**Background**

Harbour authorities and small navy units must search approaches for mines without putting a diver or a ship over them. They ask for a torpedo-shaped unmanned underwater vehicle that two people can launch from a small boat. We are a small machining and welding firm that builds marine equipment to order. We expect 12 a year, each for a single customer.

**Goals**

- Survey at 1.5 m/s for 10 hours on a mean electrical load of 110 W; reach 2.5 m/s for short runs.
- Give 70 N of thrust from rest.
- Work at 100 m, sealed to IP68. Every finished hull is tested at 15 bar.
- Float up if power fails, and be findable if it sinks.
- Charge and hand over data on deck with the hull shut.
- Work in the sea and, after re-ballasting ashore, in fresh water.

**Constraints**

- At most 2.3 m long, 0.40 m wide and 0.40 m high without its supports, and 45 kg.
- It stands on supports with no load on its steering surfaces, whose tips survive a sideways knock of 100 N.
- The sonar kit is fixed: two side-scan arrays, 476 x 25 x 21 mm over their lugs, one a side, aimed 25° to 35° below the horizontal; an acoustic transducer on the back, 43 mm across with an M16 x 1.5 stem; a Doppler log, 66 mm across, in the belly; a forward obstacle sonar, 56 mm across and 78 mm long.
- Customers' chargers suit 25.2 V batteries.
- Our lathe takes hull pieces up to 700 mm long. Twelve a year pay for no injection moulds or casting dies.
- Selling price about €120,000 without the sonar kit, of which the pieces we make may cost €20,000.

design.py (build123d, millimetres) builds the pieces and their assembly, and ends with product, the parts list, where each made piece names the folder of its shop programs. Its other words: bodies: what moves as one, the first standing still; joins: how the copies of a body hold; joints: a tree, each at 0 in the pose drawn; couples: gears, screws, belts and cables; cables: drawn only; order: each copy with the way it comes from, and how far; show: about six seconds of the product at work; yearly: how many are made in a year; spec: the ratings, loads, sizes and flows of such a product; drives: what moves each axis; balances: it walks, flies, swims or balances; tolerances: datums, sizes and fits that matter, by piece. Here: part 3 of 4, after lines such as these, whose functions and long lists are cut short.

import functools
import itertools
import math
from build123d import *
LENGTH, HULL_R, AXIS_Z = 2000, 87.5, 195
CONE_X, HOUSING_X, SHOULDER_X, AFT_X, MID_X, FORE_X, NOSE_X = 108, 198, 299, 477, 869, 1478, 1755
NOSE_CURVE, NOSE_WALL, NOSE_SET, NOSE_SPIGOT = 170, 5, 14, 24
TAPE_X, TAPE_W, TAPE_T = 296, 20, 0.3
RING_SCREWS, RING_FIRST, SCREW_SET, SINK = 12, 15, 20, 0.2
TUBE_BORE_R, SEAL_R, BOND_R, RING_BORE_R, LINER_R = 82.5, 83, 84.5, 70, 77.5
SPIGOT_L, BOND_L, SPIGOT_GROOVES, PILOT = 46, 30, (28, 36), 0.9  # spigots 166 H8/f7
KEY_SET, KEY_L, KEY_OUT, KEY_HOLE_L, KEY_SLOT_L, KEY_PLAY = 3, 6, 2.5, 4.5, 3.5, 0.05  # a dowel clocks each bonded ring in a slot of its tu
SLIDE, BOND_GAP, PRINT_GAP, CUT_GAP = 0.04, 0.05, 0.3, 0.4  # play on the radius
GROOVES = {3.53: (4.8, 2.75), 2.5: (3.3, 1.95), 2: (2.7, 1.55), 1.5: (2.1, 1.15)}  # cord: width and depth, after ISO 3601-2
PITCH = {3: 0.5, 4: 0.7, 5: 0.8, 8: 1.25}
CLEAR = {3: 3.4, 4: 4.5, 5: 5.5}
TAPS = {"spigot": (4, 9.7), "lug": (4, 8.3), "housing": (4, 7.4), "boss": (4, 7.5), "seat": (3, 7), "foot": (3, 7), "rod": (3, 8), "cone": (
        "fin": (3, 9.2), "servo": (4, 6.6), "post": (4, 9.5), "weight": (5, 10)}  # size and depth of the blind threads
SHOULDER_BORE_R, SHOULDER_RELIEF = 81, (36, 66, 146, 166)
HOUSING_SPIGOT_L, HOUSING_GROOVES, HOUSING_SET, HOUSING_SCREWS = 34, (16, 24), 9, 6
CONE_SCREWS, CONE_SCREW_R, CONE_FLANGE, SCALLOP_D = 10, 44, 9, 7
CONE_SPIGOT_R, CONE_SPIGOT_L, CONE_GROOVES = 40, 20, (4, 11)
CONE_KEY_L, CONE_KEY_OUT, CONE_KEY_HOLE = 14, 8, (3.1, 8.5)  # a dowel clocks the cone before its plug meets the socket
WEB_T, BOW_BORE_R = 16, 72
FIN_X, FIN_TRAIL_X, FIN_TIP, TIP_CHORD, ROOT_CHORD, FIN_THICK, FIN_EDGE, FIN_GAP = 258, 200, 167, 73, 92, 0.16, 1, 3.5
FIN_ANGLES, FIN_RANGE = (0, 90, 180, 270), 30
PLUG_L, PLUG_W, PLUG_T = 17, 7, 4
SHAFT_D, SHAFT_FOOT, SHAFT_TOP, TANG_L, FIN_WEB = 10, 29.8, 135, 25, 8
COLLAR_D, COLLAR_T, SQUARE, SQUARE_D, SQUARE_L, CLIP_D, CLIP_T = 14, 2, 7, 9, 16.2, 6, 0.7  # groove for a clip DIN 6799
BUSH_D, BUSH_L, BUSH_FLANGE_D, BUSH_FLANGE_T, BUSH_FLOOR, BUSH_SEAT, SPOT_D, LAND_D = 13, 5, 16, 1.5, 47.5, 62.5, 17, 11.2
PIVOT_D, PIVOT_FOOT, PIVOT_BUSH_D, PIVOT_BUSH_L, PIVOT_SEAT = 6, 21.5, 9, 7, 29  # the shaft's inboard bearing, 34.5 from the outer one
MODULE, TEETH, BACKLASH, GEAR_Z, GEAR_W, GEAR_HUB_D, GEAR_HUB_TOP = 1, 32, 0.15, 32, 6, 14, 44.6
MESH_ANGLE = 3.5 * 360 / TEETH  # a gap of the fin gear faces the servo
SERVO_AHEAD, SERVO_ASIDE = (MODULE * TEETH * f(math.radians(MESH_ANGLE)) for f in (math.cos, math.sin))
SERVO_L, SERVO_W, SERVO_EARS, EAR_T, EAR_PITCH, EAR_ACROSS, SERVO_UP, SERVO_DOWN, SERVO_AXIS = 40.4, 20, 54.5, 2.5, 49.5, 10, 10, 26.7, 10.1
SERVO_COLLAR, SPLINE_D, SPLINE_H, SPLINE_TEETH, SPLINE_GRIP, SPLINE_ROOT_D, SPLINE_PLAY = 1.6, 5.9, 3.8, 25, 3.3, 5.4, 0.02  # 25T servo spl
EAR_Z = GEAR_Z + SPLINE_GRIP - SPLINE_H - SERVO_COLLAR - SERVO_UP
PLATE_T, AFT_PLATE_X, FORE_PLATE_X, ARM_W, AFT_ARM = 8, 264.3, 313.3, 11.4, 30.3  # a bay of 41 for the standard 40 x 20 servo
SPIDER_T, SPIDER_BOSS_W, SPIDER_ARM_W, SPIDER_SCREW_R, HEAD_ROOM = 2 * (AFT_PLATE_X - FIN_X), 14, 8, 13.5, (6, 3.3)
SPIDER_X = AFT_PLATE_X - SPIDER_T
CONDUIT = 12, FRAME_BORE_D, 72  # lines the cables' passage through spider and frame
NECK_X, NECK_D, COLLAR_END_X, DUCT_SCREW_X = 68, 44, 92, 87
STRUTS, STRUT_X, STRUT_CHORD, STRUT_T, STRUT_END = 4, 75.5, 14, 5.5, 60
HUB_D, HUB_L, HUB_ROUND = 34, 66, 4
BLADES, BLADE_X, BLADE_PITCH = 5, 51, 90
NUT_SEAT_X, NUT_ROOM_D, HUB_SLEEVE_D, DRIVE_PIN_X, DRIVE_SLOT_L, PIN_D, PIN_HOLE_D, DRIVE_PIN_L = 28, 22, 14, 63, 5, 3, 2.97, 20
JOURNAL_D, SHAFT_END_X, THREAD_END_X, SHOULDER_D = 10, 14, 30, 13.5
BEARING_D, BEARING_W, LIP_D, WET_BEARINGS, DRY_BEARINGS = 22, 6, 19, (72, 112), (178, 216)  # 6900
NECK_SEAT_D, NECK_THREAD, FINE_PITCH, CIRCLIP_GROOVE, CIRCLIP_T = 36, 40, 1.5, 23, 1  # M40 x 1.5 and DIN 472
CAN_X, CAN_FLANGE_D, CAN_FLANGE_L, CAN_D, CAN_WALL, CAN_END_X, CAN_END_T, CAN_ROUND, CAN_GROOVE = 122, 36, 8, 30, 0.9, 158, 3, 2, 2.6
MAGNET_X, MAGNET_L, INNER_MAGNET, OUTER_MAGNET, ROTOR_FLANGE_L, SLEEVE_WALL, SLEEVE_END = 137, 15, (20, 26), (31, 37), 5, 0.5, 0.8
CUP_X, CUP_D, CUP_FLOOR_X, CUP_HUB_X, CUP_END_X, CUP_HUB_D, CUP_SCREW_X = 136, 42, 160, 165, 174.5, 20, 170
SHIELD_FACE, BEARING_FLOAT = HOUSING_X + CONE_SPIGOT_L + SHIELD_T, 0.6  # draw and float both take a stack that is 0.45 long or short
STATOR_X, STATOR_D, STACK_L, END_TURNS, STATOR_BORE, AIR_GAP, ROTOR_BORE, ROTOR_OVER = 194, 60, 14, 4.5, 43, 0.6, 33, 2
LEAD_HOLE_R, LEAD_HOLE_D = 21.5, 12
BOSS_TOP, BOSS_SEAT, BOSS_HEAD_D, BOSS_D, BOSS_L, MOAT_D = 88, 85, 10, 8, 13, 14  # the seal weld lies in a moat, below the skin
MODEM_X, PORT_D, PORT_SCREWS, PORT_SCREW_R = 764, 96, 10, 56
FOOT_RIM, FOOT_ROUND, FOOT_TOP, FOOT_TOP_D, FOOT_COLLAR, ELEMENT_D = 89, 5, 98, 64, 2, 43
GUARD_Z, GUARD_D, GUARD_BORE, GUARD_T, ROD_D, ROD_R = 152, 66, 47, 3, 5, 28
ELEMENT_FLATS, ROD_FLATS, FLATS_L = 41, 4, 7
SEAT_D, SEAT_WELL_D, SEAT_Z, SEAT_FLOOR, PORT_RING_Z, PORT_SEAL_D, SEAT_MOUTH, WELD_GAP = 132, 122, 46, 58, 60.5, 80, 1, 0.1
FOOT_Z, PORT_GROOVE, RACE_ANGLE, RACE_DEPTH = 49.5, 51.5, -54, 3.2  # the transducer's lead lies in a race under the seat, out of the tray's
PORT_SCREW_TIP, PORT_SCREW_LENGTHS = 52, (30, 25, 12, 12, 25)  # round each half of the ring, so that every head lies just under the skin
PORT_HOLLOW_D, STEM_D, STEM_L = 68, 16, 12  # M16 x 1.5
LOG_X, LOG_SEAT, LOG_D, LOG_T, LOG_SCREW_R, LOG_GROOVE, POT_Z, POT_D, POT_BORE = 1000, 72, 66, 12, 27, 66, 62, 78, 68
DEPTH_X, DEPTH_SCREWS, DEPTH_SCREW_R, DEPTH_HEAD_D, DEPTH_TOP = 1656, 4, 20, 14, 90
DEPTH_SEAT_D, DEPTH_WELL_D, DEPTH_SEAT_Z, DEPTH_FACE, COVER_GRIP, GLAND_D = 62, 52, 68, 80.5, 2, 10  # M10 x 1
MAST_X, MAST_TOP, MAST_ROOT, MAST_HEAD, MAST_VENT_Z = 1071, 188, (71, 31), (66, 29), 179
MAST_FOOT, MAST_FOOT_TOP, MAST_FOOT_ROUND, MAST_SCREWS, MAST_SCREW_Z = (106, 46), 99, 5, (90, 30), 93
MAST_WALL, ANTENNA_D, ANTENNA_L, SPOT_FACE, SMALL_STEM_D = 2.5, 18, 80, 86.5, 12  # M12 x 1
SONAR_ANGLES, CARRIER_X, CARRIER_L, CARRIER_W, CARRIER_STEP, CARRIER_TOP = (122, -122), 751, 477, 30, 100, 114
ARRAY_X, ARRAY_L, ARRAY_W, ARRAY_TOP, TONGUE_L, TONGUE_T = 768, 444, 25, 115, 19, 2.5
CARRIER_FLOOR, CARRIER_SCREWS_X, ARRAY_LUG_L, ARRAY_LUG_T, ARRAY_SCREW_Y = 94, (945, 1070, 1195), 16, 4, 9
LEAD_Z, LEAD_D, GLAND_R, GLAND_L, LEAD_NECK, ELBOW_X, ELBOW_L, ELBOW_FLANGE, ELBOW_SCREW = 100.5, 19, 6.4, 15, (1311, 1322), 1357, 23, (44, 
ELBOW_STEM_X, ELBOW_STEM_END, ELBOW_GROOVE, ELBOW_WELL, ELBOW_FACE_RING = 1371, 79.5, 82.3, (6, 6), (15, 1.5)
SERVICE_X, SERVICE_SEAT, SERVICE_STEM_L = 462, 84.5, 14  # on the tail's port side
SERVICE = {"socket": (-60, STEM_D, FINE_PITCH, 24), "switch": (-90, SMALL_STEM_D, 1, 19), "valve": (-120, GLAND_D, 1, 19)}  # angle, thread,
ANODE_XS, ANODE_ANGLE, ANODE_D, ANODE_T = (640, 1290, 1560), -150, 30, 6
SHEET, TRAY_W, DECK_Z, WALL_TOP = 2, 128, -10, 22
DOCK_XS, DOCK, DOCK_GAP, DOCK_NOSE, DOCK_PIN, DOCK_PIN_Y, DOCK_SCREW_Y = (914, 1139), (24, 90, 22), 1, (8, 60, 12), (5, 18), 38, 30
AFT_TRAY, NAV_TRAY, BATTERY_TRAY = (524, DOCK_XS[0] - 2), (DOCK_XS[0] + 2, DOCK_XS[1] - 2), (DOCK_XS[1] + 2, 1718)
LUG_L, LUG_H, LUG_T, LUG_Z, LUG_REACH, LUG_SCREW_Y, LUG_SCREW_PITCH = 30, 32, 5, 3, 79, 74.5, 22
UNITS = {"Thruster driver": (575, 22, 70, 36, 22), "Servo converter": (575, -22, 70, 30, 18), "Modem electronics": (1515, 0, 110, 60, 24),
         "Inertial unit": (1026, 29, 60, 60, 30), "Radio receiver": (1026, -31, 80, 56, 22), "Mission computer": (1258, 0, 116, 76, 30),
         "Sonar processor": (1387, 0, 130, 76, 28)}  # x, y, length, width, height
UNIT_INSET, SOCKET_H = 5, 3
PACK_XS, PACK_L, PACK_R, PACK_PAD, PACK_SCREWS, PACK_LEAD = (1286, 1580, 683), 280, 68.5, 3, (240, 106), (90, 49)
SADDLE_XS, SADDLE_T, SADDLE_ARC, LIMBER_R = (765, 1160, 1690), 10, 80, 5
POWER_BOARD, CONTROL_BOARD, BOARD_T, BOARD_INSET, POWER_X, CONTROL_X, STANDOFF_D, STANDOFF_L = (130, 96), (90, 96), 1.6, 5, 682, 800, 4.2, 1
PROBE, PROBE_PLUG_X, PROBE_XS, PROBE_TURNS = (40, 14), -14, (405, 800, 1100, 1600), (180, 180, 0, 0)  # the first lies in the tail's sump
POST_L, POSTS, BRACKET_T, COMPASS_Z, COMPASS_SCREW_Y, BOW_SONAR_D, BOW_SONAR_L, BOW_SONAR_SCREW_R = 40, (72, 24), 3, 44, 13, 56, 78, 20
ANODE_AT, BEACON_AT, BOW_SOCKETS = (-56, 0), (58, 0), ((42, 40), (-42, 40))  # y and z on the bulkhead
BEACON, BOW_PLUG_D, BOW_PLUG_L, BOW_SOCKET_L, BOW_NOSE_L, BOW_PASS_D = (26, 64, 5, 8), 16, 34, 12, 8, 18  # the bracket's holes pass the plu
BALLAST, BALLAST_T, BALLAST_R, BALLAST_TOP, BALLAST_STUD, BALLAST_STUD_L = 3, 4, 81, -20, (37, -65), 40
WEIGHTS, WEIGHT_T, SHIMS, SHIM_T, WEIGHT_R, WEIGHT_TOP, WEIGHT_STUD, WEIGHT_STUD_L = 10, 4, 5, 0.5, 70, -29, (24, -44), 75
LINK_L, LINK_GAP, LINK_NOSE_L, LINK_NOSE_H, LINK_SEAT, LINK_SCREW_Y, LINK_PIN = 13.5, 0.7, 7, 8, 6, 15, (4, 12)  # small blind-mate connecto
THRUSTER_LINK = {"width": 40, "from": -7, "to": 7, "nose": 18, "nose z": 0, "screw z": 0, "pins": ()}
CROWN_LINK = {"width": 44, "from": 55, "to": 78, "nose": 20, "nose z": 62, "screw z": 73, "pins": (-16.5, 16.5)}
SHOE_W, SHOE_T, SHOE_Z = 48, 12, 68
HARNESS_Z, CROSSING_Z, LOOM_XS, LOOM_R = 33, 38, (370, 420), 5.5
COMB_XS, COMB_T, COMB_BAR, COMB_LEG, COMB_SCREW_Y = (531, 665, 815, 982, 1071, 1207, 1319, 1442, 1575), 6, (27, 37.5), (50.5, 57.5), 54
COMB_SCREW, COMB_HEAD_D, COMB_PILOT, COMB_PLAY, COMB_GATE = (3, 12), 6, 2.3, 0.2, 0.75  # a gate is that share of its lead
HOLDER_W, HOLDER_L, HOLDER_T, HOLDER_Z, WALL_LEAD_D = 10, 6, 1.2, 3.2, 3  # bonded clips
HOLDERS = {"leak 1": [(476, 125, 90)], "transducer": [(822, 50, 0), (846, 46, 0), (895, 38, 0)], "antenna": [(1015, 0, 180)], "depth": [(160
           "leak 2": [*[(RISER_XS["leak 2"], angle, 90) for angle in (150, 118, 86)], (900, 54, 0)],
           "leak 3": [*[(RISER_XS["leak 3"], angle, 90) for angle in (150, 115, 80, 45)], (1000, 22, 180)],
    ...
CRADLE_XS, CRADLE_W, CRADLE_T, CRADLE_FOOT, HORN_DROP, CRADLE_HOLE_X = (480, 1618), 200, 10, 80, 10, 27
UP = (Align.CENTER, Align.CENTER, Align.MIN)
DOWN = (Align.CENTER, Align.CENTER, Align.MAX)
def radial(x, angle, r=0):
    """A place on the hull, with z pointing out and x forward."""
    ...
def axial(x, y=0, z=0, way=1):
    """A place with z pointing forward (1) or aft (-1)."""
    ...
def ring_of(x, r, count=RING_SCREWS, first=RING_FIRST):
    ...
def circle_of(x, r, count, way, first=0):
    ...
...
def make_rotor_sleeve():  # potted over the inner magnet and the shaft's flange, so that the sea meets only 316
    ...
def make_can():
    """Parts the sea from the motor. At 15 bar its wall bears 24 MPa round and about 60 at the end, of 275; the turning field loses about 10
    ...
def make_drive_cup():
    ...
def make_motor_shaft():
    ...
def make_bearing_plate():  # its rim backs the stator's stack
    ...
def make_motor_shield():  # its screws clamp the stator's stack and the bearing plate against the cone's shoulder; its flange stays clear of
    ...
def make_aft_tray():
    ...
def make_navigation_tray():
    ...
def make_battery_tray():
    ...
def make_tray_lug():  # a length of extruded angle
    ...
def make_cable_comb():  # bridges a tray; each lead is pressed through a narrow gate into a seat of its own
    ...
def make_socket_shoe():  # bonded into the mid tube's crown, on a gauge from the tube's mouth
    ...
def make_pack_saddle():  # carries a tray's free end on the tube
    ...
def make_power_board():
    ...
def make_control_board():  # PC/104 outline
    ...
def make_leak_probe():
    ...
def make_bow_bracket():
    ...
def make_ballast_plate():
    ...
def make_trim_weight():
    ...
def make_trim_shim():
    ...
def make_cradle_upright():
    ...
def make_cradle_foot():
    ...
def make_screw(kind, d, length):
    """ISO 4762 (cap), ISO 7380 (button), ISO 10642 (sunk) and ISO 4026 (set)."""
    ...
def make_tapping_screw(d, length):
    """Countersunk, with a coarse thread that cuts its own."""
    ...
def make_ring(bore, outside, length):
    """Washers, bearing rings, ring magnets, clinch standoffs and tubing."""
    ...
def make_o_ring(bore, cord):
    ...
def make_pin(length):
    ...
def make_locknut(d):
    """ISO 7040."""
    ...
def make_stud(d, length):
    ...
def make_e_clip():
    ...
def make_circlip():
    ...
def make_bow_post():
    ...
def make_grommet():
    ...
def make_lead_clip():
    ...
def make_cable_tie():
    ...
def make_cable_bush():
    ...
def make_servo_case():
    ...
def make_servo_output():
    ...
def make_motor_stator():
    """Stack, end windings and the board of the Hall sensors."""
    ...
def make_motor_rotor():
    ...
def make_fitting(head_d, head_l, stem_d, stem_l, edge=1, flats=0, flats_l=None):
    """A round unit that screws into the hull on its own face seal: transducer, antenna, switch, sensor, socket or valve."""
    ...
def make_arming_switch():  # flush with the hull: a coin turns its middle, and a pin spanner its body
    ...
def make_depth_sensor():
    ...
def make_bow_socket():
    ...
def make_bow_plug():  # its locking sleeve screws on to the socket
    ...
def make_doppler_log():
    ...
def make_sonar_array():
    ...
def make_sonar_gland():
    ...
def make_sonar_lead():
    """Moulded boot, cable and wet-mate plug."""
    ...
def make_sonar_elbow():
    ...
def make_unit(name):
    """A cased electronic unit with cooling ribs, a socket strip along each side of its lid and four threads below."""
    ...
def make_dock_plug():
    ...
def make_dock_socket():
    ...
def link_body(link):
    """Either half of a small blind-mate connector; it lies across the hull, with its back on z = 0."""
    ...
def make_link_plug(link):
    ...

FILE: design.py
def make_link_socket(link):
    with BuildPart() as socket:
        add(link_body(link))
        with BuildSketch(Plane.XY.offset(LINK_L)):
            with Locations((0, link["nose z"])):
                RectangleRounded(link["nose"] + 2 * PRINT_GAP, LINK_NOSE_H + 2 * PRINT_GAP, 2)
        extrude(amount=-LINK_NOSE_L, mode=Mode.SUBTRACT)
        for y in link["pins"]:
            with Locations((y, link["nose z"], LINK_L)):
                CounterSinkHole(LINK_PIN[0] / 2 + PRINT_GAP, LINK_PIN[0], LINK_PIN[1], 90)
    return socket.part


def make_battery_pack():
    """49 cells of size 18650, 7 in series, in a half-round sleeve; the origin lies on the hull's axis."""
    top = DECK_Z - SHEET - PACK_PAD
    with BuildPart() as pack:
        with BuildSketch(Plane.YZ) as section:
            Circle(PACK_R)
            with Locations((0, top)):
                Rectangle(3 * PACK_R, 3 * PACK_R, align=(Align.CENTER, Align.MIN), mode=Mode.SUBTRACT)
            fillet(section.vertices().group_by(Axis.Y)[-1], 4)
        extrude(amount=PACK_L / 2, both=True)
        chamfer(pack.faces().filter_by(Axis.X).edges(), 3)  # rides up onto the saddle
        with Locations(*[(*p, top + PACK_PAD) for p in corners(*PACK_SCREWS)]):
            Cylinder(7, PACK_PAD, align=DOWN)
            Hole(2.5, 10)
    return pack.part


def make_obstacle_sonar():
    with BuildPart() as sonar:
        Cylinder(BOW_SONAR_D / 2, BOW_SONAR_L, align=UP)
        fillet(sonar.edges().group_by(Axis.Z)[-1], 18)
        with Locations(*BOW_SONAR_HOLES):
            Hole(1.5, 7)
    return sonar.part


def make_compass():
    with BuildPart() as compass:
        with BuildSketch():
            RectangleRounded(2 * COMPASS_SCREW_Y + 10, 22, 4)
        extrude(amount=40)
        with Locations((-COMPASS_SCREW_Y, 0), (COMPASS_SCREW_Y, 0)):
            Hole(1.5, 7)
    return compass.part


def make_desiccant_bag():
    with BuildPart() as bag:
        Box(70, 50, 12, align=UP)
        fillet(bag.edges(), 4)
    return bag.part


def across(x):
    """A place for a flat piece that lies across the hull: its x is the hull's y, its y the hull's z."""
    return Plane.YZ.offset(x).location


def in_groove(start, cord):
    return start + GROOVES[cord][0] / 2


FIN_PLACES = [radial(FIN_X, a) for a in FIN_ANGLES]
SERVO_PLACES = [p * Pos(SERVO_AHEAD, SERVO_ASIDE, EAR_Z) for p in FIN_PLACES]
MODEM_PLACE, LOG_PLACE = radial(MODEM_X, 0), radial(LOG_X, 180)
SERVICE_PLACES = {name: radial(SERVICE_X, angle, SERVICE_SEAT) for name, (angle, *_) in SERVICE.items()}
LUG_PLACES = [Pos(face, 0, LUG_Z) * Rot(0, 90 - 90 * way, 0) * Rot(side, 0, 0) * Pos(0, TRAY_W / 2, 0) for face, way in LUG_FACES for side in (0, 180)]
BRACKET_X, BOARD_Z = NOSE_X + POST_L, DECK_Z - SHEET + STANDOFF_L
PROBE_ZS = [-math.sqrt(r**2 - PROBE[1] ** 2 / 4) for r in (SHOULDER_BORE_R, *[TUBE_BORE_R] * 3)]
PROBE_PLACES = [Pos(x, 0, z) * Rot(0, 0, turn) for x, z, turn in zip(PROBE_XS, PROBE_ZS, PROBE_TURNS)]
BALLAST_X, SHIM_X = MID_X + SPIGOT_L, NOSE_X + WEIGHTS * WEIGHT_T
ELBOW_PLACES = [radial(ELBOW_STEM_X, a) for a in SONAR_ANGLES]
MATED = Pos(0, 0, 2 * LINK_L + LINK_GAP) * Rot(0, 180, 0)  # a socket's place, seen from its plug
CROWN_PLACES = [across(face) * Rot(0, 90 - 90 * way, 0) for face, way in LUG_FACES[1:]]
LINK_PLACES = [(link, p) for link, plug in zip((THRUSTER_LINK, CROWN_LINK, CROWN_LINK), (across(SHIELD_FACE), *CROWN_PLACES)) for p in (plug, plug * MATED)]


def unit_place(name):
    x, y = UNITS[name][:2]
    return Pos(x, y, DECK_Z)


def clip_places(name):
    """The clips of one lead, on a tube's wall or in a spigot's bore, with x along the lead and z inward."""
    wall = lambda x: RING_BORE_R if x < AFT_X + SPIGOT_L or MID_X < x < MID_X + SPIGOT_L else LINER_R if MID_X - BOND_L < x < MID_X else TUBE_BORE_R
    return [radial(x, angle, math.sqrt(wall(x) ** 2 - HOLDER_W**2 / 4)) * Rot(0, 0, heading) * Rot(180, 0, 0) for x, angle, heading in HOLDERS[name]]


if __name__ == "__main__":
    hull = Pos(0, 0, AXIS_Z)
    at = lambda x: hull * Pos(x, 0, 0)
    out = lambda place, r: hull * place * Pos(0, 0, r)
    joint_ring, boss, dowel, guard_rod, carrier, lug = make_joint_ring(), make_hull_boss(), make_pin(KEY_L), make_guard_rod(), make_sonar_carrier(), make_tray_lug()
    fin, fin_plug, fin_shaft, fin_gear, servo_gear = make_fin(), make_fin_plug(), make_fin_shaft(), make_fin_gear(), make_servo_gear()
    inner_bush, outer_bush, servo_case, servo_output, e_clip = make_inner_bush(), make_outer_bush(), make_servo_case(), make_servo_output(), make_e_clip()
    array, gland, lead, elbow, pack, probe = make_sonar_array(), make_sonar_gland(), make_sonar_lead(), make_sonar_elbow(), make_battery_pack(), make_leak_probe()
    weight, post, upright, cradle_foot, bow_socket, bow_plug = make_trim_weight(), make_bow_post(), make_cradle_upright(), make_cradle_foot(), make_bow_socket(), make_bow_plug()
    pivot_bush, elbow_seat, comb, lead_clip, tie = make_pivot_bush(), make_elbow_seat(), make_cable_comb(), make_lead_clip(), make_cable_tie()
    crown_plug, crown_socket, shoe = make_link_plug(CROWN_LINK), make_link_socket(CROWN_LINK), make_socket_shoe()
    port_screws = lambda length: [out(MODEM_PLACE, PORT_SCREW_TIP + length) * Pos(*p) * make_screw("cap", 3, length) for p in PORT_HOLES_FOR(length)]

    inner_ring, outer_ring, pack_saddle = make_ring(JOURNAL_D, 13.8, BEARING_W), make_ring(14.4, BEARING_D, BEARING_W), make_pack_saddle()
    sunk3, sunk4, button3, button4, long3, short3 = (make_screw(*s) for s in (("sunk", 3, 10), ("sunk", 4, 12), ("button", 3, 8), ("button", 4, 8), ("cap", 3, 16), ("cap", 3, 12)))
    anode, ballast_plate, shim, locknut, dock_plug, dock_socket = make_ring(CLEAR[4], ANODE_D, ANODE_T), make_ballast_plate(), make_trim_shim(), make_locknut(5), make_dock_plug(), make_dock_socket()
    anode_places, stud_in = [*ANODE_BOSSES, axial(NOSE_X, *ANODE_AT)], TAPS["weight"][1] - 1.5
    joints = [(AFT_X, 1), (MID_X, 1), (FORE_X, -1)]
    assembly = Compound(children=[
        at(MID_X) * make_mid_tube(),  # Mid tube-1
        at(AFT_X) * make_aft_tube(),  # Aft tube-1
        at(FORE_X) * make_fore_tube(),  # Fore tube-1
        at(NOSE_X) * make_nose_shell(),  # Nose shell-1
        at(NOSE_X) * make_front_bulkhead(),  # Front bulkhead-1
        at(SHOULDER_X) * make_tail_shoulder(),  # Tail shoulder-1
        at(HOUSING_X) * make_fin_housing(),  # Fin housing-1
        at(CONE_X) * make_tail_cone(),  # Tail cone-1
        at(TAPE_X) * make_joint_tape(),  # Joint tape-1
        *[at(x) * Rot(0, 0, 90 - 90 * way) * joint_ring for x, way in joints[1:]],  # Joint ring
        *[hull * radial(x, 180, BOND_R + KEY_OUT - KEY_L) * dowel for x in (MID_X - KEY_SET, FORE_X + KEY_SET, NOSE_X - KEY_SET)],  # Ring dowel
        *[hull * axial(x + way * in_groove(g, 3.53)) * make_o_ring(159, 3.5) for x, way in joints for g in SPIGOT_GROOVES],  # Hull O-ring
        *[hull * axial(SHOULDER_X + in_groove(g, 3.53)) * make_o_ring(133, 3.53) for g in HOUSING_GROOVES],  # Housing O-ring
        *[hull * axial(HOUSING_X + in_groove(g, 2.5)) * make_o_ring(75, 2.5) for g in CONE_GROOVES],  # Cone O-ring
        *[hull * p * sunk4 for x, way in joints for p in ring_of(x + way * SCREW_SET, HULL_R - SINK)],  # Hull screw
        *[hull * p * sunk4 for p in ring_of(NOSE_X + NOSE_SET, HULL_R - SINK)],  # Nose screw
        *[hull * p * sunk4 for p in HOUSING_HOLES(SHOULDER_X, HOUSING_SKIN - 1)],  # Housing screw
        *[hull * p * long3 for p in CONE_HOLES(HOUSING_X - CONE_FLANGE)],  # Cone screw
        hull * CONE_KEY(HOUSING_X - CONE_KEY_OUT, 1) * make_pin(CONE_KEY_L),  # Cone dowel-1
        *[hull * p * boss for p in BOSSES],  # Hull boss
        out(MODEM_PLACE, SEAT_Z) * make_port_seat(),  # Port seat-1
        out(MODEM_PLACE, PORT_RING_Z) * make_port_ring(),  # Port ring-1
        *port_screws(PORT_SCREW_LENGTHS[0]),  # Long port screw
        *port_screws(PORT_SCREW_LENGTHS[1]),  # Port screw
        *port_screws(PORT_SCREW_LENGTHS[2]),  # Short port screw
        out(MODEM_PLACE, in_groove(PORT_GROOVE, 2.5)) * make_o_ring(75, 2.5),  # Port O-ring-1
        out(MODEM_PLACE, FOOT_Z) * make_transducer_foot(),  # Transducer foot-1
        out(MODEM_PLACE, FOOT_TOP) * make_fitting(ELEMENT_D, GUARD_Z + GUARD_T - FOOT_TOP - 0.5, STEM_D, STEM_L + 2, 1, ELEMENT_FLATS, FLATS_L),  # Modem transducer-1
        *[out(MODEM_PLACE, FOOT_TOP) * Pos(*p) * guard_rod for p in ROD_PLACES],  # Guard rod
        out(MODEM_PLACE, GUARD_Z) * make_guard_ring(),  # Guard ring-1
        *[out(MODEM_PLACE, GUARD_Z + GUARD_T) * Pos(*p) * sunk3 for p in ROD_PLACES],  # Guard screw
        out(LOG_PLACE, POT_Z) * make_log_holder(),  # Log holder-1
        out(LOG_PLACE, LOG_SEAT) * make_doppler_log(),  # Doppler log-1
        out(LOG_PLACE, in_groove(LOG_GROOVE, 2)) * make_o_ring(12.5, 2),  # Log O-ring-1
        out(LOG_PLACE, LOG_SEAT + KEY_OUT - KEY_L) * Pos(*LOG_KEY) * dowel,  # Log dowel-1
        *[out(LOG_PLACE, LOG_SEAT + LOG_T / 2) * Pos(*p) * short3 for p in LOG_HOLES],  # Log screw
        hull * radial(DEPTH_X, 0, DEPTH_SEAT_Z) * make_sensor_seat(),  # Sensor seat-1
        hull * radial(DEPTH_X, 0, DEPTH_FACE) * make_sensor_cover(),  # Sensor cover-1
        *[hull * radial(DEPTH_X, 0, DEPTH_FACE + COVER_GRIP) * Pos(*p) * button3 for p in COVER_HOLES],  # Sensor seat screw
        hull * radial(DEPTH_X, 0, DEPTH_FACE) * make_depth_sensor(),  # Depth sensor-1
        hull * radial(MAST_X, 0, SPOT_FACE) * make_fitting(ANTENNA_D, ANTENNA_L, SMALL_STEM_D, 10, 6, 16, FLATS_L),  # Antenna-1
        hull * radial(MAST_X, 0, BOSS_TOP) * make_mast(),  # Mast-1
        *[out(p, MAST_SCREW_Z - BOSS_TOP) * make_screw("cap", 4, 10) for p in MAST_BOSSES],  # Mast screw
        hull * SERVICE_PLACES["switch"] * make_arming_switch(),  # Arming switch-1
        hull * SERVICE_PLACES["socket"] * make_fitting(22, 14, STEM_D, SERVICE_STEM_L, 3, flats=19),  # Charging socket-1
        hull * SERVICE_PLACES["valve"] * make_fitting(16, 8, GLAND_D, SERVICE_STEM_L, flats=14),  # Relief valve-1
        *[hull * radial(CARRIER_X, a, BOSS_TOP) * carrier for a in SONAR_ANGLES],  # Sonar carrier
        *[out(p, CARRIER_FLOOR - SINK - BOSS_TOP) * sunk4 for p in CARRIER_BOSSES],  # Carrier screw
        *[hull * radial(ARRAY_X, a, CARRIER_FLOOR) * array for a in SONAR_ANGLES],  # Sonar array
        *[hull * radial(0, a, LEAD_Z) * axial(CARRIER_X + CARRIER_L) * gland for a in SONAR_ANGLES],  # Sonar gland
        *[hull * radial(0, a, LEAD_Z) * axial(CARRIER_X + CARRIER_L + GLAND_L) * lead for a in SONAR_ANGLES],  # Sonar lead
        *[hull * radial(0, a, CARRIER_FLOOR + ARRAY_LUG_T) * Pos(*p) * button3 for a in SONAR_ANGLES for p in ARRAY_HOLES],  # Array screw
        *[hull * radial(ELBOW_X, a, BOSS_TOP) * elbow for a in SONAR_ANGLES],  # Sonar elbow
        *[out(p, BOSS_TOP) * elbow_seat for p in ELBOW_PLACES],  # Elbow seat
        *[out(p, in_groove(ELBOW_GROOVE, 2)) * make_o_ring(8.5, 2) for p in ELBOW_PLACES],  # Elbow O-ring
        *[out(p, BOSS_TOP + GROOVES[ELBOW_FACE_RING[1]][1] / 2) * make_o_ring(*ELBOW_FACE_RING) for p in ELBOW_PLACES],  # Flange O-ring
        *[out(p, ELBOW_FLANGE[2]) * button4 for p in ELBOW_BOSSES],  # Elbow screw
        *[out(p, SHAFT_TOP) * fin for p in FIN_PLACES],  # Fin
        *[out(p, FIN_TIP - PLUG_T) * Pos(-2, 0) * fin_plug for p in FIN_PLACES],  # Fin plug
        *[out(p, SHAFT_TOP + FIN_WEB) * long3 for p in FIN_PLACES],  # Fin screw
        *[out(p, SHAFT_FOOT) * fin_shaft for p in FIN_PLACES],  # Fin shaft
        *[out(p, BUSH_FLOOR) * inner_bush for p in FIN_PLACES],  # Inner bush
        *[out(p, BUSH_SEAT) * outer_bush for p in FIN_PLACES],  # Outer bush
        *[out(p, PIVOT_SEAT - PIVOT_BUSH_L) * pivot_bush for p in FIN_PLACES],  # Pivot bush
        *[out(p, (BUSH_FLOOR + BUSH_SEAT) / 2 + dz) * make_o_ring(SHAFT_D, 1.8) for dz in (-1.2, 1.2) for p in FIN_PLACES],  # Shaft O-ring
        *[out(p, GEAR_Z) * fin_gear for p in FIN_PLACES],  # Fin gear
        *[out(p, GEAR_Z - CLIP_T) * e_clip for p in FIN_PLACES],  # E-clip
        *[hull * p * servo_case for p in SERVO_PLACES],  # Servo case
        *[hull * p * Rot(0, 0, MESH_ANGLE + 180) * servo_output for p in SERVO_PLACES],  # Servo output
        *[out(p, GEAR_Z - EAR_Z) * Rot(0, 0, MESH_ANGLE + 180) * servo_gear for p in SERVO_PLACES],  # Servo gear
        *[out(p, GEAR_Z + GEAR_W - EAR_Z) * make_screw("button", 3, 6) for p in SERVO_PLACES],  # Gear screw
        *[hull * p * button4 for x in EAR_XS for p in EAR_HOLES(x, EAR_Z + EAR_T)],  # Servo screw
        at(AFT_PLATE_X) * make_aft_servo_plate(),  # Aft servo plate-1
        at(FORE_PLATE_X) * make_fore_servo_plate(),  # Fore servo plate-1
        at(AFT_PLATE_X) * make_frame_tube(),  # Frame tube-1
        hull * axial(SPIDER_X) * make_ring(*CONDUIT),  # Cable conduit-1
        *[hull * p * long3 for p in FRAME_HOLES(FORE_PLATE_X + PLATE_T)],  # Frame screw
        at(SPIDER_X) * make_shaft_spider(),  # Shaft spider-1
        *[hull * p * dowel for p in SPIDER_KEYS(AFT_PLATE_X + KEY_OUT - KEY_L)],  # Spider dowel
        *[hull * p * long3 for p in SPIDER_HOLES(SPIDER_X + HEAD_ROOM[1])],  # Spider screw
        at(NECK_X) * make_neck(),  # Neck-1
        at(NECK_X) * make_duct(),  # Duct-1
        *[hull * p * sunk3 for p in ring_of(DUCT_SCREW_X, NECK_D / 2 - SINK, STRUTS, 0)],  # Duct screw
        hull * make_propeller(),  # Propeller-1
        at(NUT_SEAT_X) * make_hub_sleeve(),  # Hub sleeve-1
        at(SHAFT_END_X) * make_propeller_shaft(),  # Propeller shaft-1
        hull * axial(NUT_SEAT_X, way=-1) * make_ring(8.4, 16, 1.6),  # Propeller washer-1
        hull * axial(NUT_SEAT_X - 1.6, way=-1) * make_locknut(8),  # Propeller nut-1
        hull * Pos(DRIVE_PIN_X, 0, -DRIVE_PIN_L / 2) * make_pin(DRIVE_PIN_L),  # Drive pin-1
        at(HUB_L) * make_thrust_collar(),  # Thrust collar-1
        at(WET_BEARINGS[0] + BEARING_W) * make_bearing_spacer(),  # Bearing spacer-1
        *[hull * axial(x) * inner_ring for x in WET_BEARINGS],  # Wet bearing inner
        *[hull * axial(x) * outer_ring for x in WET_BEARINGS],  # Wet bearing outer
        hull * axial(WET_BEARINGS[0] - CIRCLIP_T) * make_circlip(),  # Circlip-1
        at(MAGNET_X - ROTOR_FLANGE_L) * make_rotor_sleeve(),  # Rotor sleeve-1
        hull * axial(MAGNET_X) * make_ring(*INNER_MAGNET, MAGNET_L),  # Inner magnet-1
        hull * axial(MAGNET_X) * make_ring(*OUTER_MAGNET, MAGNET_L),  # Outer magnet-1
        at(CAN_X) * make_can(),  # Can-1
        hull * axial(CAN_X + in_groove(CAN_GROOVE, 2)) * make_o_ring(32, 2),  # Can O-ring-1
        at(CUP_X) * make_drive_cup(),  # Drive cup-1
        hull * radial(CUP_SCREW_X, 0, JOURNAL_D / 2 + 4.5) * make_screw("set", 4, 5),  # Cup set screw-1
        at(CUP_FLOOR_X + 1) * make_motor_shaft(),  # Motor shaft-1
        *[hull * axial(x) * inner_ring for x in DRY_BEARINGS],  # Motor bearing inner
        *[hull * axial(x) * outer_ring for x in DRY_BEARINGS],  # Motor bearing outer
        at(DRY_BEARINGS[0]) * make_bearing_plate(),  # Bearing plate-1
        hull * axial(STATOR_X) * make_motor_stator(),  # Motor stator-1
        hull * axial(STATOR_X - ROTOR_OVER) * make_motor_rotor(),  # Motor rotor-1
        at(DRY_BEARINGS[1]) * make_motor_shield(),  # Motor shield-1
        *[hull * p * short3 for p in SHIELD_HOLES(SHIELD_FACE)],  # Shield screw
        *[hull * p * make_cable_bush() for p in circle_of(SHIELD_FACE, LEAD_HOLE_R, 2, 1)],  # Cable bush
        hull * across(SHIELD_FACE) * make_link_plug(THRUSTER_LINK),  # Thruster plug-1
        hull * across(SHIELD_FACE) * MATED * make_link_socket(THRUSTER_LINK),  # Thruster socket-1
        *[hull * p * crown_plug for p in CROWN_PLACES],  # Crown plug
        *[hull * p * MATED * crown_socket for p in CROWN_PLACES],  # Crown socket
        *[out(p * MATED, -SHOE_T) * shoe for p in CROWN_PLACES],  # Socket shoe
        *[hull * place * Pos(*p, LINK_SEAT) * short3 for link, place in LINK_PLACES for p in LINK_HOLES(link)],  # Connector screw
        *[hull * across(x - COMB_T / 2) * comb for x in COMB_XS],  # Cable comb
        *[hull * Pos(*p, DECK_Z - SHEET) * Rot(180, 0, 0) * make_tapping_screw(*COMB_SCREW) for p in COMB_HOLES],  # Comb screw
        *[hull * p * lead_clip for name in HOLDERS for p in clip_places(name)],  # Lead clip
        *[hull * axial(x) * tie for x in LOOM_XS],  # Cable tie
        *[hull * Pos(*p, DECK_Z) * make_grommet() for p in PACK_LEADS],  # Grommet
        hull * Pos(AFT_TRAY[0], 0, DECK_Z - SHEET) * make_aft_tray(),  # Aft tray-1
        hull * Pos(NAV_TRAY[0], 0, DECK_Z - SHEET) * make_navigation_tray(),  # Navigation tray-1
        hull * Pos(BATTERY_TRAY[0], 0, DECK_Z - SHEET) * make_battery_tray(),  # Battery tray-1
        *[hull * p * lug for p in LUG_PLACES],  # Tray lug
        *[hull * p * make_screw("button", 4, 12) for face, way in LUG_FACES for p in LUG_HOLES(face + way * LUG_T, way)],  # Lug screw
        hull * unit_place("Thruster driver") * make_unit("Thruster driver"),  # Thruster driver-1
        hull * unit_place("Servo converter") * make_unit("Servo converter"),  # Servo converter-1
        hull * unit_place("Modem electronics") * make_unit("Modem electronics"),  # Modem electronics-1
        hull * unit_place("Inertial unit") * make_unit("Inertial unit"),  # Inertial unit-1
        hull * unit_place("Radio receiver") * make_unit("Radio receiver"),  # Radio receiver-1
        hull * unit_place("Mission computer") * make_unit("Mission computer"),  # Mission computer-1
        hull * unit_place("Sonar processor") * make_unit("Sonar processor"),  # Sonar processor-1
        *[hull * unit_place(n) * Pos(*p, -SHEET) * Rot(180, 0, 0) * button3 for n, u in UNITS.items() for p in corners(u[2] - 2 * UNIT_INSET, u[3] - 2 * UNIT_INSET)],  # Unit screw
        *[hull * Pos(x, 0, DECK_Z) * dock_plug for x in DOCK_XS],  # Dock plug
        *[hull * Pos(x, 0, DECK_Z) * dock_socket for x in DOCK_XS],  # Dock socket
        *[hull * Pos(*p, DECK_Z - SHEET) * Rot(180, 0, 0) * button3 for p in DOCK_HOLES],  # Dock screw
        *[hull * Pos(*p, DECK_Z - SHEET) * make_ring(3, STANDOFF_D, STANDOFF_L) for p in STANDOFF_PLACES],  # Board standoff
        hull * Pos(POWER_X, 0, BOARD_Z) * make_power_board(),  # Power board-1
        hull * Pos(CONTROL_X, 0, BOARD_Z) * make_control_board(),  # Control board-1
        *[hull * Pos(*p, BOARD_Z + BOARD_T) * button3 for p in STANDOFF_PLACES],  # Board screw
        *[hull * p * probe for p in PROBE_PLACES],  # Leak probe
        *[at(x) * pack for x in PACK_XS],  # Battery pack
        *[hull * across(x) * pack_saddle for x in SADDLE_XS],  # Pack saddle
        *[hull * Pos(*p, DECK_Z) * make_screw("button", 5, 10) for p in PACK_HOLES],  # Pack screw
        hull * Pos(PACK_XS[1] + 70, 0, DECK_Z) * make_desiccant_bag(),  # Desiccant bag-1
        *[hull * axial(NOSE_X, *p) * post for p in corners(*POSTS)],  # Bow post
        hull * across(BRACKET_X) * make_bow_bracket(),  # Bow bracket-1
        *[hull * axial(BRACKET_X + BRACKET_T, *p) * button4 for p in corners(*POSTS)],  # Bracket screw
        hull * across(BRACKET_X + BRACKET_T) * make_obstacle_sonar(),  # Obstacle sonar-1
        hull * across(BRACKET_X + BRACKET_T) * Pos(0, COMPASS_Z) * make_compass(),  # Compass-1
        *[hull * axial(BRACKET_X, *p, way=-1) * button3 for p in BOW_SONAR_HOLES + COMPASS_HOLES],  # Sensor screw
        *[hull * axial(NOSE_X, *p) * bow_socket for p in BOW_SOCKETS],  # Bow socket
        *[hull * axial(NOSE_X + BOW_SOCKET_L, *p) * bow_plug for p in BOW_SOCKETS],  # Bow plug
        hull * axial(NOSE_X, *BEACON_AT) * make_fitting(*BEACON, 2),  # Locator beacon-1
        *[hull * p * anode for p in anode_places],  # Anode
        *[out(p, ANODE_T) * make_screw("button", 4, 12) for p in anode_places],  # Anode screw
        *[hull * axial(NOSE_X - stud_in + WEIGHT_STUD_L, *p) * make_stud(5, WEIGHT_STUD_L) for p in WEIGHT_HOLES],  # Weight stud
        *[hull * across(NOSE_X + k * WEIGHT_T) * weight for k in range(WEIGHTS)],  # Trim weight
        *[hull * across(SHIM_X + k * SHIM_T) * shim for k in range(SHIMS)],  # Trim shim
        *[hull * axial(SHIM_X + SHIMS * SHIM_T, *p) * locknut for p in WEIGHT_HOLES],  # Weight nut
        *[hull * axial(BALLAST_X - stud_in + BALLAST_STUD_L, *p) * make_stud(5, BALLAST_STUD_L) for p in BALLAST_HOLES],  # Ballast stud
        *[hull * across(BALLAST_X + k * BALLAST_T) * ballast_plate for k in range(BALLAST)],  # Ballast plate
        *[hull * axial(BALLAST_X + BALLAST * BALLAST_T, *p) * locknut for p in BALLAST_HOLES],  # Ballast nut
        *[across(x - CRADLE_T / 2) * upright for x in CRADLE_XS],  # Cradle upright
        *[Pos(x, 0, 0) * cradle_foot for x in CRADLE_XS],  # Cradle foot
    ])


def made(name, material, finish, **more):
    return {name: {"folder": name.lower().replace(" ", "_"), "material": material, "finish": finish, **more}}


def bought(name, what, material, finish, grams, **more):
    return {name: {"bought": what, "material": material, "finish": finish, "grams": grams, **more}}


def standard(what, *names, material="stainless steel 316", finish="stainless steel"):
    return {name: {"bought": what, "material": material, "finish": finish} for name in names}


def thread(male, d, pitch, start, end):
    return {"male": male, "d": d, "pitch": pitch, "from": list(start), "to": list(end)}


def stem(d, pitch, length):
    return [thread(True, d, pitch, (0, 0, 0), (0, 0, -length))]


def inserts(d, places, start, end):
    return [thread(False, d, PITCH[d], (*p, start), (*p, end)) for p in places]


def stud_holes(face, places):
    d, depth = TAPS["weight"]
    return [thread(False, d, PITCH[d], (face, *p), (face - depth, *p)) for p in places]


def unit(name, what, finish, grams):
    _, _, length, width, _ = UNITS[name]
    return bought(name, what, "aluminium case with boards", finish, grams, threads=inserts(3, corners(length - 2 * UNIT_INSET, width - 2 * UNIT_INSET), 0, 8))

def dock_unit(half, way):
    return bought(f"Dock {half}", f"blind-mate docking {half}, floating 2 mm, with clip-in inserts for 4 x 40 A and 44 x 5 A", "polycarbonate and brass", "grey plastic", 60,
                  threads=inserts(3, [(way * (DOCK_GAP + DOCK[0]) / 2, side * DOCK_SCREW_Y) for side in (-1, 1)], 0, 8))


def copies(name, first, last=None):
    """copies("Pin", 3) are Pin-1 to Pin-3; copies("Pin", 4, 6) are Pin-4 to Pin-6."""
    return [f"{name}-{k}" for k in (range(first, last + 1) if last else range(1, first + 1))]


def spot(place):
    return list((Pos(0, 0, AXIS_Z) * place).position)


def outward(place):
    return list(Plane(place).z_dir)


ALU, STEEL, SHEET_ALU, ACETAL = "aluminium 6061-T6", "stainless steel 316", "aluminium 5052-H32", "acetal (POM)"
YELLOW, ORANGE, BLACK, BLACK_ANODISED = "#e8ae00 paint", "#d8480f paint", "#141414 paint", "#161616 anodised"
SERVO = "digital servo 40 x 20, 25T spline, 7.4 V, 3.2 N m, 270 deg"
MOTOR = "frameless torque motor 60 x 14, bore 33, 24 V 180 W, 0.7 N m, 2500 rpm, Hall sensors"
ARRAY = "side-scan sonar array 900 kHz with moulded lead and wet-mate plug"
NBR = dict(material="rubber NBR", finish="black rubber")

pieces = {
    **made("Nose shell", "LDPE", "#e8ae00 plastic"), **made("Front bulkhead", ALU, "aluminium", threads=stud_holes(0, WEIGHT_HOLES)),
    **made("Fore tube", ALU, YELLOW), **made("Mid tube", ALU, YELLOW), **made("Aft tube", ALU, YELLOW),
    **made("Joint ring", ALU, "aluminium", threads=stud_holes(SPIGOT_L, BALLAST_HOLES)), **made("Tail shoulder", ALU, YELLOW), **made("Fin housing", ALU, YELLOW),
    **made("Tail cone", ALU, YELLOW, threads=[thread(False, NECK_THREAD, FINE_PITCH, (0, 0, 0), (CAN_X - CONE_X - 3, 0, 0))]),
    **made("Hull boss", ALU, YELLOW), **made("Port seat", ALU, YELLOW), **made("Sensor seat", ALU, YELLOW),
    **made("Transducer foot", ALU, BLACK_ANODISED, threads=inserts(3, ROD_PLACES, FOOT_TOP - FOOT_Z, FOOT_TOP - FOOT_Z - TAPS["foot"][1])),
    **made("Log holder", ALU, YELLOW),
    **made("Guard rod", STEEL, "stainless steel", threads=[thread(True, 3, PITCH[3], (0, 0, -1.1), (0, 0, -6))]), **made("Guard ring", STEEL, "stainless steel"),
    **made("Mast", "resin", "#e4e2d8 paint"), **made("Sonar carrier", ALU, "aluminium"),
    **made("Fin", "resin", ORANGE), **made("Fin plug", "rubber EPDM", "black rubber"), **made("Fin shaft", STEEL, "stainless steel"),
    **made("Inner bush", ACETAL, "white plastic"), **made("Outer bush", ACETAL, "black plastic"), **made("Fin gear", "brass C360", "brass"), **made("Servo gear", "brass C360", "brass"),
    **made("Aft servo plate", ALU, "aluminium"), **made("Fore servo plate", ALU, "aluminium"), **made("Frame tube", ALU, "aluminium"),
    **made("Neck", ALU, BLACK_ANODISED, threads=[thread(True, NECK_THREAD, FINE_PITCH, (CONE_X + 3 - NECK_X, 0, 0), (CAN_X - 4 - NECK_X, 0, 0))]),
    **made("Duct", "resin", BLACK), **made("Propeller", "resin", BLACK), **made("Hub sleeve", STEEL, "stainless steel"), **made("Propeller shaft", STEEL, "stainless steel"),
    **made("Bearing spacer", STEEL, "stainless steel"), **made("Thrust collar", STEEL, "stainless steel"), **made("Rotor sleeve", STEEL, "stainless steel"),
    **made("Can", "titanium grade 2", "titanium"), **made("Drive cup", "stainless steel 430", "stainless steel"), **made("Motor shaft", "stainless steel 430", "stainless steel"),
    **made("Bearing plate", ALU, "aluminium"), **made("Motor shield", ALU, "aluminium"),
    **made("Aft tray", SHEET_ALU, "aluminium"), **made("Navigation tray", SHEET_ALU, "aluminium"), **made("Battery tray", SHEET_ALU, "aluminium"), **made("Tray lug", ALU, "aluminium"),
    **made("Pack saddle", "rubber EPDM", "black rubber"),
    **made("Power board", "FR4", "green"), **made("Control board", "FR4", "green"), **made("Leak probe", "FR4", "green"),
    **made("Bow bracket", SHEET_ALU, "aluminium"), **made("Trim weight", STEEL, "#3a3a3a paint"), **made("Trim shim", STEEL, "stainless steel"),
    **made("Ballast plate", STEEL, "stainless steel"),
    **made("Cradle upright", "acrylic", "clear"), **made("Cradle foot", "acrylic", "clear"),
    **made("Port ring", ALU, YELLOW), **made("Sensor cover", ALU, YELLOW), **made("Elbow seat", ALU, YELLOW), **made("Shaft spider", ALU, "aluminium"),
    **made("Pivot bush", ACETAL, "white plastic"), **made("Cable comb", "PETG", "black plastic"), **made("Socket shoe", SHEET_ALU, "aluminium"),
    **standard("ISO10642 M4x12", "Hull screw", "Nose screw", "Housing screw", "Carrier screw"),
    **standard("ISO10642 M3x10", "Guard screw", "Duct screw"), **standard("ISO4762 M3x30", "Long port screw"), **standard("ISO4762 M3x25", "Port screw"),
    **standard("ISO4762 M3x16", "Cone screw", "Fin screw", "Frame screw", "Spider screw"), **standard("ISO4762 M3x12", "Log screw", "Shield screw", "Short port screw", "Connector screw"),
    **standard("ISO4762 M4x10", "Mast screw"), **standard("ISO7380 M4x12", "Anode screw", "Lug screw"),
    **standard(f"ROD M5x{WEIGHT_STUD_L}", "Weight stud"), **standard(f"ROD M5x{BALLAST_STUD_L}", "Ballast stud"), **standard("ISO7040 M5", "Weight nut", "Ballast nut"),
    **standard("ISO7380 M3x6", "Gear screw"), **standard("ISO7380 M3x8", "Array screw", "Unit screw", "Board screw", "Sensor screw", "Dock screw", "Sensor seat screw"),
    **standard("WOOD 3x12", "Comb screw"),
    **standard("ISO7380 M4x8", "Elbow screw", "Servo screw", "Bracket screw"), **standard("ISO7380 M5x10", "Pack screw"),
    **standard("ISO4026 M4x5", "Cup set screw"), **standard("ISO7089 M8", "Propeller washer"), **standard("ISO7040 M8", "Propeller nut"),
    **standard("ISO2338 3x20", "Drive pin"), **standard("ISO2338 3x14", "Cone dowel"), **standard("ISO2338 3x6", "Ring dowel", "Log dowel", "Spider dowel"),
    **standard("DIN6799 6", "E-clip"), **standard("STANDOFF M3x10", "Board standoff"),
    **standard("BEARING 6900", "Wet bearing inner", "Wet bearing outer", material="zirconia ceramic", finish="white plastic"),
    **standard("BEARING 6900", "Motor bearing inner", "Motor bearing outer", material="bearing steel 100Cr6", finish="steel"),
    **standard("ORING 159x3.5", "Hull O-ring", **NBR), **standard("ORING 133x3.53", "Housing O-ring", **NBR), **standard("ORING 75x2.5", "Cone O-ring", "Port O-ring", **NBR),
    **standard("ORING 32x2", "Can O-ring", **NBR), **standard("ORING 8.5x2", "Elbow O-ring", **NBR), **standard("ORING 12.5x2", "Log O-ring", **NBR),
    **standard("ORING 10x1.8", "Shaft O-ring", **NBR), **standard("ORING 15x1.5", "Flange O-ring", **NBR),
    **bought("Circlip", "bore circlip DIN 472 22 x 1, stainless A4", STEEL, "stainless steel", 1),
    **bought("Joint tape", "self-adhesive sealing tape 20 wide", "PVC", "#e9c350 plastic", 4, flexible=True),
    **bought("Bow post", "male-female hexagon standoff M4 x 40 + 8, stainless", STEEL, "stainless steel", 13, threads=stem(4, PITCH[4], 8) + inserts(4, [(0, 0)], POST_L, POST_L - 8)),
    **bought("Relief valve", "hull relief valve 0.7 bar with vacuum port, M10x1 with face seal", ALU, BLACK_ANODISED, 10, threads=stem(GLAND_D, 1, SERVICE_STEM_L)),
    **bought("Grommet", "cable grommet 12 x 8 for 2 mm sheet", "rubber EPDM", "black rubber", 0.8),
    **bought("Cable bush", "nylon snap bush 12 for an 8 mm wall", "PA6", "black plastic", 0.4),
    **bought("Cable conduit", "nylon tubing 14 x 12, cut to length", "PA6", "black plastic", 3.3),
    **bought("Anode", "zinc disc anode 30 x 6", "zinc", "zinc", 30),
    **dock_unit("plug", -1), **dock_unit("socket", 1),
    **bought("Thruster plug", "blind-mate panel plug, floating 1 mm, 3 x 30 A and 5 x 2 A", "PA6 and brass", "grey plastic", 12),
    **bought("Thruster socket", "blind-mate panel socket, 3 x 30 A and 5 x 2 A, with clip-in contacts", "PA6 and brass", "grey plastic", 11),
    **bought("Crown plug", "blind-mate panel plug with guide pins, floating 2 mm, 2 coaxial and 10 signal contacts", "PA6 and brass", "grey plastic", 18),
    **bought("Crown socket", "blind-mate panel socket, 2 coaxial and 10 signal clip-in contacts", "PA6 and brass", "grey plastic", 16),
    **bought("Lead clip", "adhesive cable clip 10 x 10 for a 3 mm lead, nylon", "PA6", "white plastic", 0.3),
    **bought("Cable tie", "cable tie 3.6 x 140, nylon, 180 N", "pa66", "black plastic", 0.71, flexible=True),
    **bought("Desiccant bag", "silica gel bag 30 g with adhesive back", "fabric", "white fabric", 32),
    **bought("Servo case", SERVO, "pa6, glass-filled", "black plastic", 63.8),
    **bought("Servo output", SERVO, "brass", "brass", 1.2, threads=inserts(3, [(0, 0)], SERVO_UP + SERVO_COLLAR + SPLINE_H, SERVO_UP + SERVO_COLLAR - 1)),
    **bought("Motor stator", MOTOR, "laminated silicon steel and copper", "copper", 180), **bought("Motor rotor", MOTOR, "steel ring with neodymium magnets", "nickel", 69),
    **bought("Inner magnet", "ring magnet 26 x 20 x 15, 8 poles, polar-oriented NdFeB, epoxy-sealed", "neodymium", "nickel", 24),
    **bought("Outer magnet", "ring magnet 37 x 31 x 15, 8 poles, NdFeB, nickel-plated", "neodymium", "nickel", 36),
    **bought("Modem transducer", "acoustic modem transducer 25 kHz, potted, M16x1.5 stem with face seal", "ceramic in polyurethane", "black plastic", 230, threads=stem(STEM_D, FINE_PITCH, STEM_L + 2)),
    **bought("Doppler log", "Doppler velocity log 1 MHz, 12 V 4 W, with four screw holes, a dowel hole and an O-ring stem", "ceramic in polyurethane", "#b3361c plastic", 170),
    **bought("Depth sensor", "pressure sensor 30 bar, I2C, M10x1 with face seal", STEEL, "stainless steel", 16, threads=stem(GLAND_D, 1, 14)),
    **bought("Antenna", "potted GNSS and radio antenna, M12x1 stem with face seal", "polyurethane", "white plastic", 45, threads=stem(SMALL_STEM_D, 1, 10)),
    **bought("Arming switch", "sealed two-pole rotary switch 30 V 5 A, turned with a coin, M12x1 with face seal", ALU, BLACK_ANODISED, 12, threads=stem(SMALL_STEM_D, 1, SERVICE_STEM_L)),
    **bought("Bow socket", "wet-mate bulkhead socket, 6 contacts, with a 600 tail, M10x1 with face seal", "titanium and neoprene", "titanium", 18,
             threads=stem(GLAND_D, 1, WEB_T + 2) + [thread(True, SMALL_STEM_D, 1, (0, 0, BOW_SOCKET_L), (0, 0, BOW_SOCKET_L + BOW_NOSE_L))]),
    **bought("Bow plug", "wet-mate cable plug, 6 contacts, moulded on its lead, with locking sleeve", "neoprene and brass", "black rubber", 12,
             threads=[thread(False, SMALL_STEM_D, 1, (0, 0, 0), (0, 0, BOW_NOSE_L))]),
    **bought("Locator beacon", "underwater locator beacon 37.5 kHz, water-switched, self-powered for 30 days, with an M5 stud", "aluminium and ceramic", "#d8480f paint", 70,
             threads=stem(BEACON[2], PITCH[BEACON[2]], BEACON[3])),
    **bought("Charging socket", "low wet-mate bulkhead socket, 2 x 10 A and 100 Mbit Ethernet, with blanking cap, M16x1.5", "titanium and neoprene", "black rubber", 45,
             threads=stem(STEM_D, FINE_PITCH, SERVICE_STEM_L)),
    **bought("Sonar array", ARRAY, "ceramic in polyurethane", "black plastic", 560), **bought("Sonar gland", ARRAY, STEEL, "stainless steel", 14),
    **bought("Sonar lead", ARRAY, "rubber CR", "black rubber", 45),
    **bought("Sonar elbow", "right-angle wet-mate bulkhead socket, flanged", STEEL, "stainless steel", 95),
    **bought("Obstacle sonar", "obstacle-avoidance sonar head 700 kHz, 12 V 4 W", "aluminium and polyurethane", "black plastic", 320, threads=inserts(3, BOW_SONAR_HOLES, 0, 7)),
    **bought("Compass", "potted three-axis compass, 12 V 0.3 W", "polyurethane", "grey plastic", 50, threads=inserts(3, [(y, 0) for y, _ in COMPASS_HOLES], 0, 7)),
    **bought("Battery pack", "lithium-ion battery pack 25.2 V 18 Ah with protection board, thermistor and remote output switch", "cells in holders and shrink sleeve", "#1f5fb8 plastic", 2700,
             threads=inserts(5, corners(*PACK_SCREWS), DECK_Z - SHEET, DECK_Z - SHEET - 10)),
    **unit("Thruster driver", "brushless motor driver 30 V 25 A with Hall inputs", "#303438 paint", 110),
    **unit("Servo converter", "DC converter 25 V to 7.4 V 20 A", "#a02020 paint", 75),
    **unit("Modem electronics", "acoustic modem electronics 18 to 30 V, 15 W sending", "aluminium", 240),
    **unit("Inertial unit", "inertial navigation unit 12 V 3 W", "#d07010 paint", 220),
    **unit("Radio receiver", "GNSS receiver and radio modem 9 to 30 V 3 W", "aluminium", 140),
    **unit("Mission computer", "embedded computer 12 V 10 W with serial and Ethernet ports", "#303438 paint", 380),
    **unit("Sonar processor", "side-scan sonar processor 18 to 30 V 8 W", "aluminium", 400),
}

FIN_NAMES = ("upper rudder", "starboard elevator", "lower rudder", "port elevator")
# The motor's rotor and the wet shaft are two shafts that only the magnets tie together; they turn in step below 2.1 N m and stand as one body
bodies = {"hull": ["Mid tube-1"],
          "propeller": ["Propeller-1", "Hub sleeve-1", "Propeller shaft-1", "Propeller washer-1", "Propeller nut-1", "Drive pin-1", "Thrust collar-1", "Bearing spacer-1",
                        *copies("Wet bearing inner", 2), "Rotor sleeve-1", "Inner magnet-1", "Outer magnet-1", "Drive cup-1", "Cup set screw-1", "Motor shaft-1",
                        *copies("Motor bearing inner", 2), "Motor rotor-1"]}
hinges = [{"name": "propeller", "type": "hinge", "on": "hull", "moves": "propeller", "at": [BLADE_X, 0, AXIS_Z], "axis": [1, 0, 0]}]
drives = [{"joint": "propeller", "by": ["Motor stator-1", "Motor rotor-1"], "rated": 0.7, "peak": 1.9, "speed": 15000}]
couples = []
for k, (name, place, servo) in enumerate(zip(FIN_NAMES, FIN_PLACES, SERVO_PLACES), 1):
    bodies[name] = [f"{piece}-{k}" for piece in ("Fin", "Fin plug", "Fin screw", "Fin shaft", "Fin gear", "E-clip")]
    bodies[f"{name} servo"] = [f"{piece}-{k}" for piece in ("Servo output", "Servo gear", "Gear screw")]
    hinges += [{"name": name, "type": "hinge", "on": "hull", "moves": name, "at": spot(place * Pos(0, 0, BUSH_SEAT)), "axis": outward(place), "range": [-FIN_RANGE, FIN_RANGE]},
               {"name": f"{name} servo", "type": "hinge", "on": "hull", "moves": f"{name} servo", "at": spot(servo * Pos(0, 0, SERVO_UP)), "axis": outward(place)}]
    couples += [{"follows": f"{name} servo", "drive": name, "ratio": -1, "between": [f"Servo gear-{k}", f"Fin gear-{k}"]}]
    drives += [{"joint": name, "by": [f"Servo case-{k}", f"Servo output-{k}"], "rated": 1.05, "peak": 3.2, "speed": 300}]

# Every screw, the studs, the guard rods and the neck's thread take a medium threadlocker, which is not listed as a join
# The bonded joints insulate, so each tube and the bulkhead has its own anode on bare metal; screws in bare countersinks and threads tie the rings and tail shells to their tubes.
tube_at = lambda x: "Aft tube-1" if x < MID_X else "Mid tube-1" if x < FORE_X else "Fore tube-1"
wall_at = lambda x: "Tail shoulder-1" if x < AFT_X + SPIGOT_L else "Joint ring-1" if MID_X - BOND_L < x < MID_X + SPIGOT_L else tube_at(x)
CLIP_WALLS = {f"Lead clip-{k}": wall_at(x) for k, (x, *_) in enumerate(itertools.chain(*HOLDERS.values()), 1)}
joins = [
    *[[f"Hull boss-{k}", tube_at(p.position.X), "weld"] for k, p in enumerate(BOSSES, 1)],  # TIG seal welds
    ["Port seat-1", "Aft tube-1", "weld"], ["Log holder-1", "Mid tube-1", "weld"], ["Sensor seat-1", "Fore tube-1", "weld"],  # TIG from outside; each tube is bored and leak-tested after it
    *[[seat, "Mid tube-1", "weld"] for seat in copies("Elbow seat", 2)],
    *[[f"Tray lug-{2 * k + side}", f"{name} tray-1", "weld"] for k, name in enumerate(("Aft", "Navigation", "Battery")) for side in (1, 2)],  # TIG fillets
    ["Joint ring-1", "Aft tube-1", "glue"], ["Joint ring-2", "Fore tube-1", "glue"], ["Front bulkhead-1", "Fore tube-1", "glue"],  # epoxy; the sea presses these joints shut
    *[[f"Ring dowel-{k}", ring, "press"] for k, ring in enumerate(("Joint ring-1", "Joint ring-2", "Front bulkhead-1"), 1)], ["Log dowel-1", "Log holder-1", "press"],
    ["Desiccant bag-1", "Battery tray-1", "glue"], ["Joint tape-1", "Tail shoulder-1", "glue"],
    *[[f"Pack saddle-{k}", tube_at(x), "glue"] for k, x in enumerate(SADDLE_XS, 1)],
    ["Leak probe-1", "Tail shoulder-1", "glue"], *[[f"Leak probe-{k}", tube_at(x), "glue"] for k, x in enumerate(PROBE_XS[1:], 2)],
    *[[clip, wall, "glue"] for clip, wall in CLIP_WALLS.items()], *[[shoe, "Mid tube-1", "glue"] for shoe in copies("Socket shoe", 2)],
    ["Motor stator-1", "Tail cone-1", "glue"],  # retaining compound on 2600 mm2, which 1.9 N m loads with 0.024 MPa; warming the cone frees it
    ["Motor rotor-1", "Motor shaft-1", "glue"], ["Outer magnet-1", "Drive cup-1", "glue"], ["Hub sleeve-1", "Propeller-1", "glue"],
    ["Inner magnet-1", "Propeller shaft-1", "glue"], ["Rotor sleeve-1", "Propeller shaft-1", "glue"],  # epoxy, potted under vacuum
    ["Inner magnet-1", "Outer magnet-1", "magnet"],  # across the can, without touching
    *[[f"{ring} O-ring-{first + k}", spigot, "press"] for ring, first, spigot in (  # O-rings are only stretched into their grooves
        ("Hull", 1, "Tail shoulder-1"), ("Hull", 3, "Joint ring-1"), ("Hull", 5, "Joint ring-2"), ("Housing", 1, "Fin housing-1"), ("Cone", 1, "Tail cone-1")) for k in (0, 1)],
    *[[f"{ring} O-ring-{k}", plug, "press"] for ring, k, plug in (  # stretched on likewise
        ("Elbow", 1, "Sonar elbow-1"), ("Elbow", 2, "Sonar elbow-2"), ("Port", 1, "Transducer foot-1"), ("Log", 1, "Doppler log-1"))],
    ["Circlip-1", "Neck-1", "snap"], *[[bush, "Motor shield-1", "snap"] for bush in copies("Cable bush", 2)],
    *[[f"Grommet-{k}", f"{name} tray-1", "snap"] for k, name in enumerate(("Battery", "Battery", "Aft"), 1)],
    ["Drive pin-1", "Propeller shaft-1", "press"],
    *[[f"Motor bearing inner-{k}", "Motor shaft-1", "press"] for k in (1, 2)],
    ["Frame tube-1", "Aft servo plate-1", "glue"], ["Frame tube-1", "Fore servo plate-1", "glue"],  # retaining compound
    ["Cable conduit-1", "Frame tube-1", "glue"],
    *[[f"{bush}-{k}", "Fin housing-1", "press"] for bush in ("Inner bush", "Outer bush") for k in range(1, 5)],
    *[[copy, "Shaft spider-1", "press"] for copy in copies("Pivot bush", 4) + copies("Spider dowel", 2)], ["Cone dowel-1", "Fin housing-1", "press"],
    *[[f"Fin plug-{k}", f"Fin-{k}", "press"] for k in range(1, 5)],
    *[[standoff, "Aft tray-1", "press"] for standoff in copies("Board standoff", 8)],  # self-clinching: the sheet flows into a groove under the head
    *[[f"Cradle upright-{k}", f"Cradle foot-{k}", "glue"] for k in (1, 2)],
    ["Aft tube-1", "Cradle upright-1", "rests"], ["Fore tube-1", "Cradle upright-2", "rests"],  # it is the whole vehicle that lies on the two
]

# ---- Order of assembly
FORE, AFT, ABOVE, BELOW = [1, 0, 0], [-1, 0, 0], [0, 0, 1], [0, 0, -1]


def put(names, way=None, travel=0, **more):
    step = {"put": [names] if isinstance(names, str) else list(names), **more}
    return {**step, "from": list(way), "travel": travel} if way else step


def each(name, places, travel, first=1):
    """One step a copy, each along its own z."""
    return [put(f"{name}-{k}", outward(place), travel) for k, place in enumerate(places, first)]


def moves(place, *steps):
    """Straight moves, given in the coordinates of a place."""
    return [list((Location((0, 0, 0), place.orientation) * Pos(*step)).position) for step in steps]


def bearing(kind, k, way, travel):
    return put([f"{kind} bearing inner-{k}", f"{kind} bearing outer-{k}"], way, travel)


def unit_steps(*names):
    steps = []
    for name in names:
        k = list(UNITS).index(name)
        steps += [put(f"{name}-1", ABOVE, 50), put(copies("Unit screw", 4 * k + 1, 4 * k + 4), BELOW, 20)]
    return steps


def lug_steps(k):
    return [put(f"Tray lug-{n}", [0, (Plane(LUG_PLACES[n - 1]).y_dir.Y), 0], 20) for n in (2 * k - 1, 2 * k)]


def link_steps(name, k):
    """The k-th half of a small connector, and its screws."""
    way = outward(LINK_PLACES[k - 1][1])
    return [put(name, way, 20), put(copies("Connector screw", 2 * k - 1, 2 * k), way, 25)]


def comb_steps(start, end):
    return [put([f"Cable comb-{k}" for k, x in enumerate(COMB_XS, 1) if start < x < end], ABOVE, 50),
            put([f"Comb screw-{k}" for k, (x, _) in enumerate(COMB_HOLES, 1) if start < x < end], BELOW, 12)]


def clip_steps(wall):
    places = [p for name in HOLDERS for p in clip_places(name)]
    return [put(clip, outward(p), 15) for (clip, on), p in zip(CLIP_WALLS.items(), places) if on == wall]
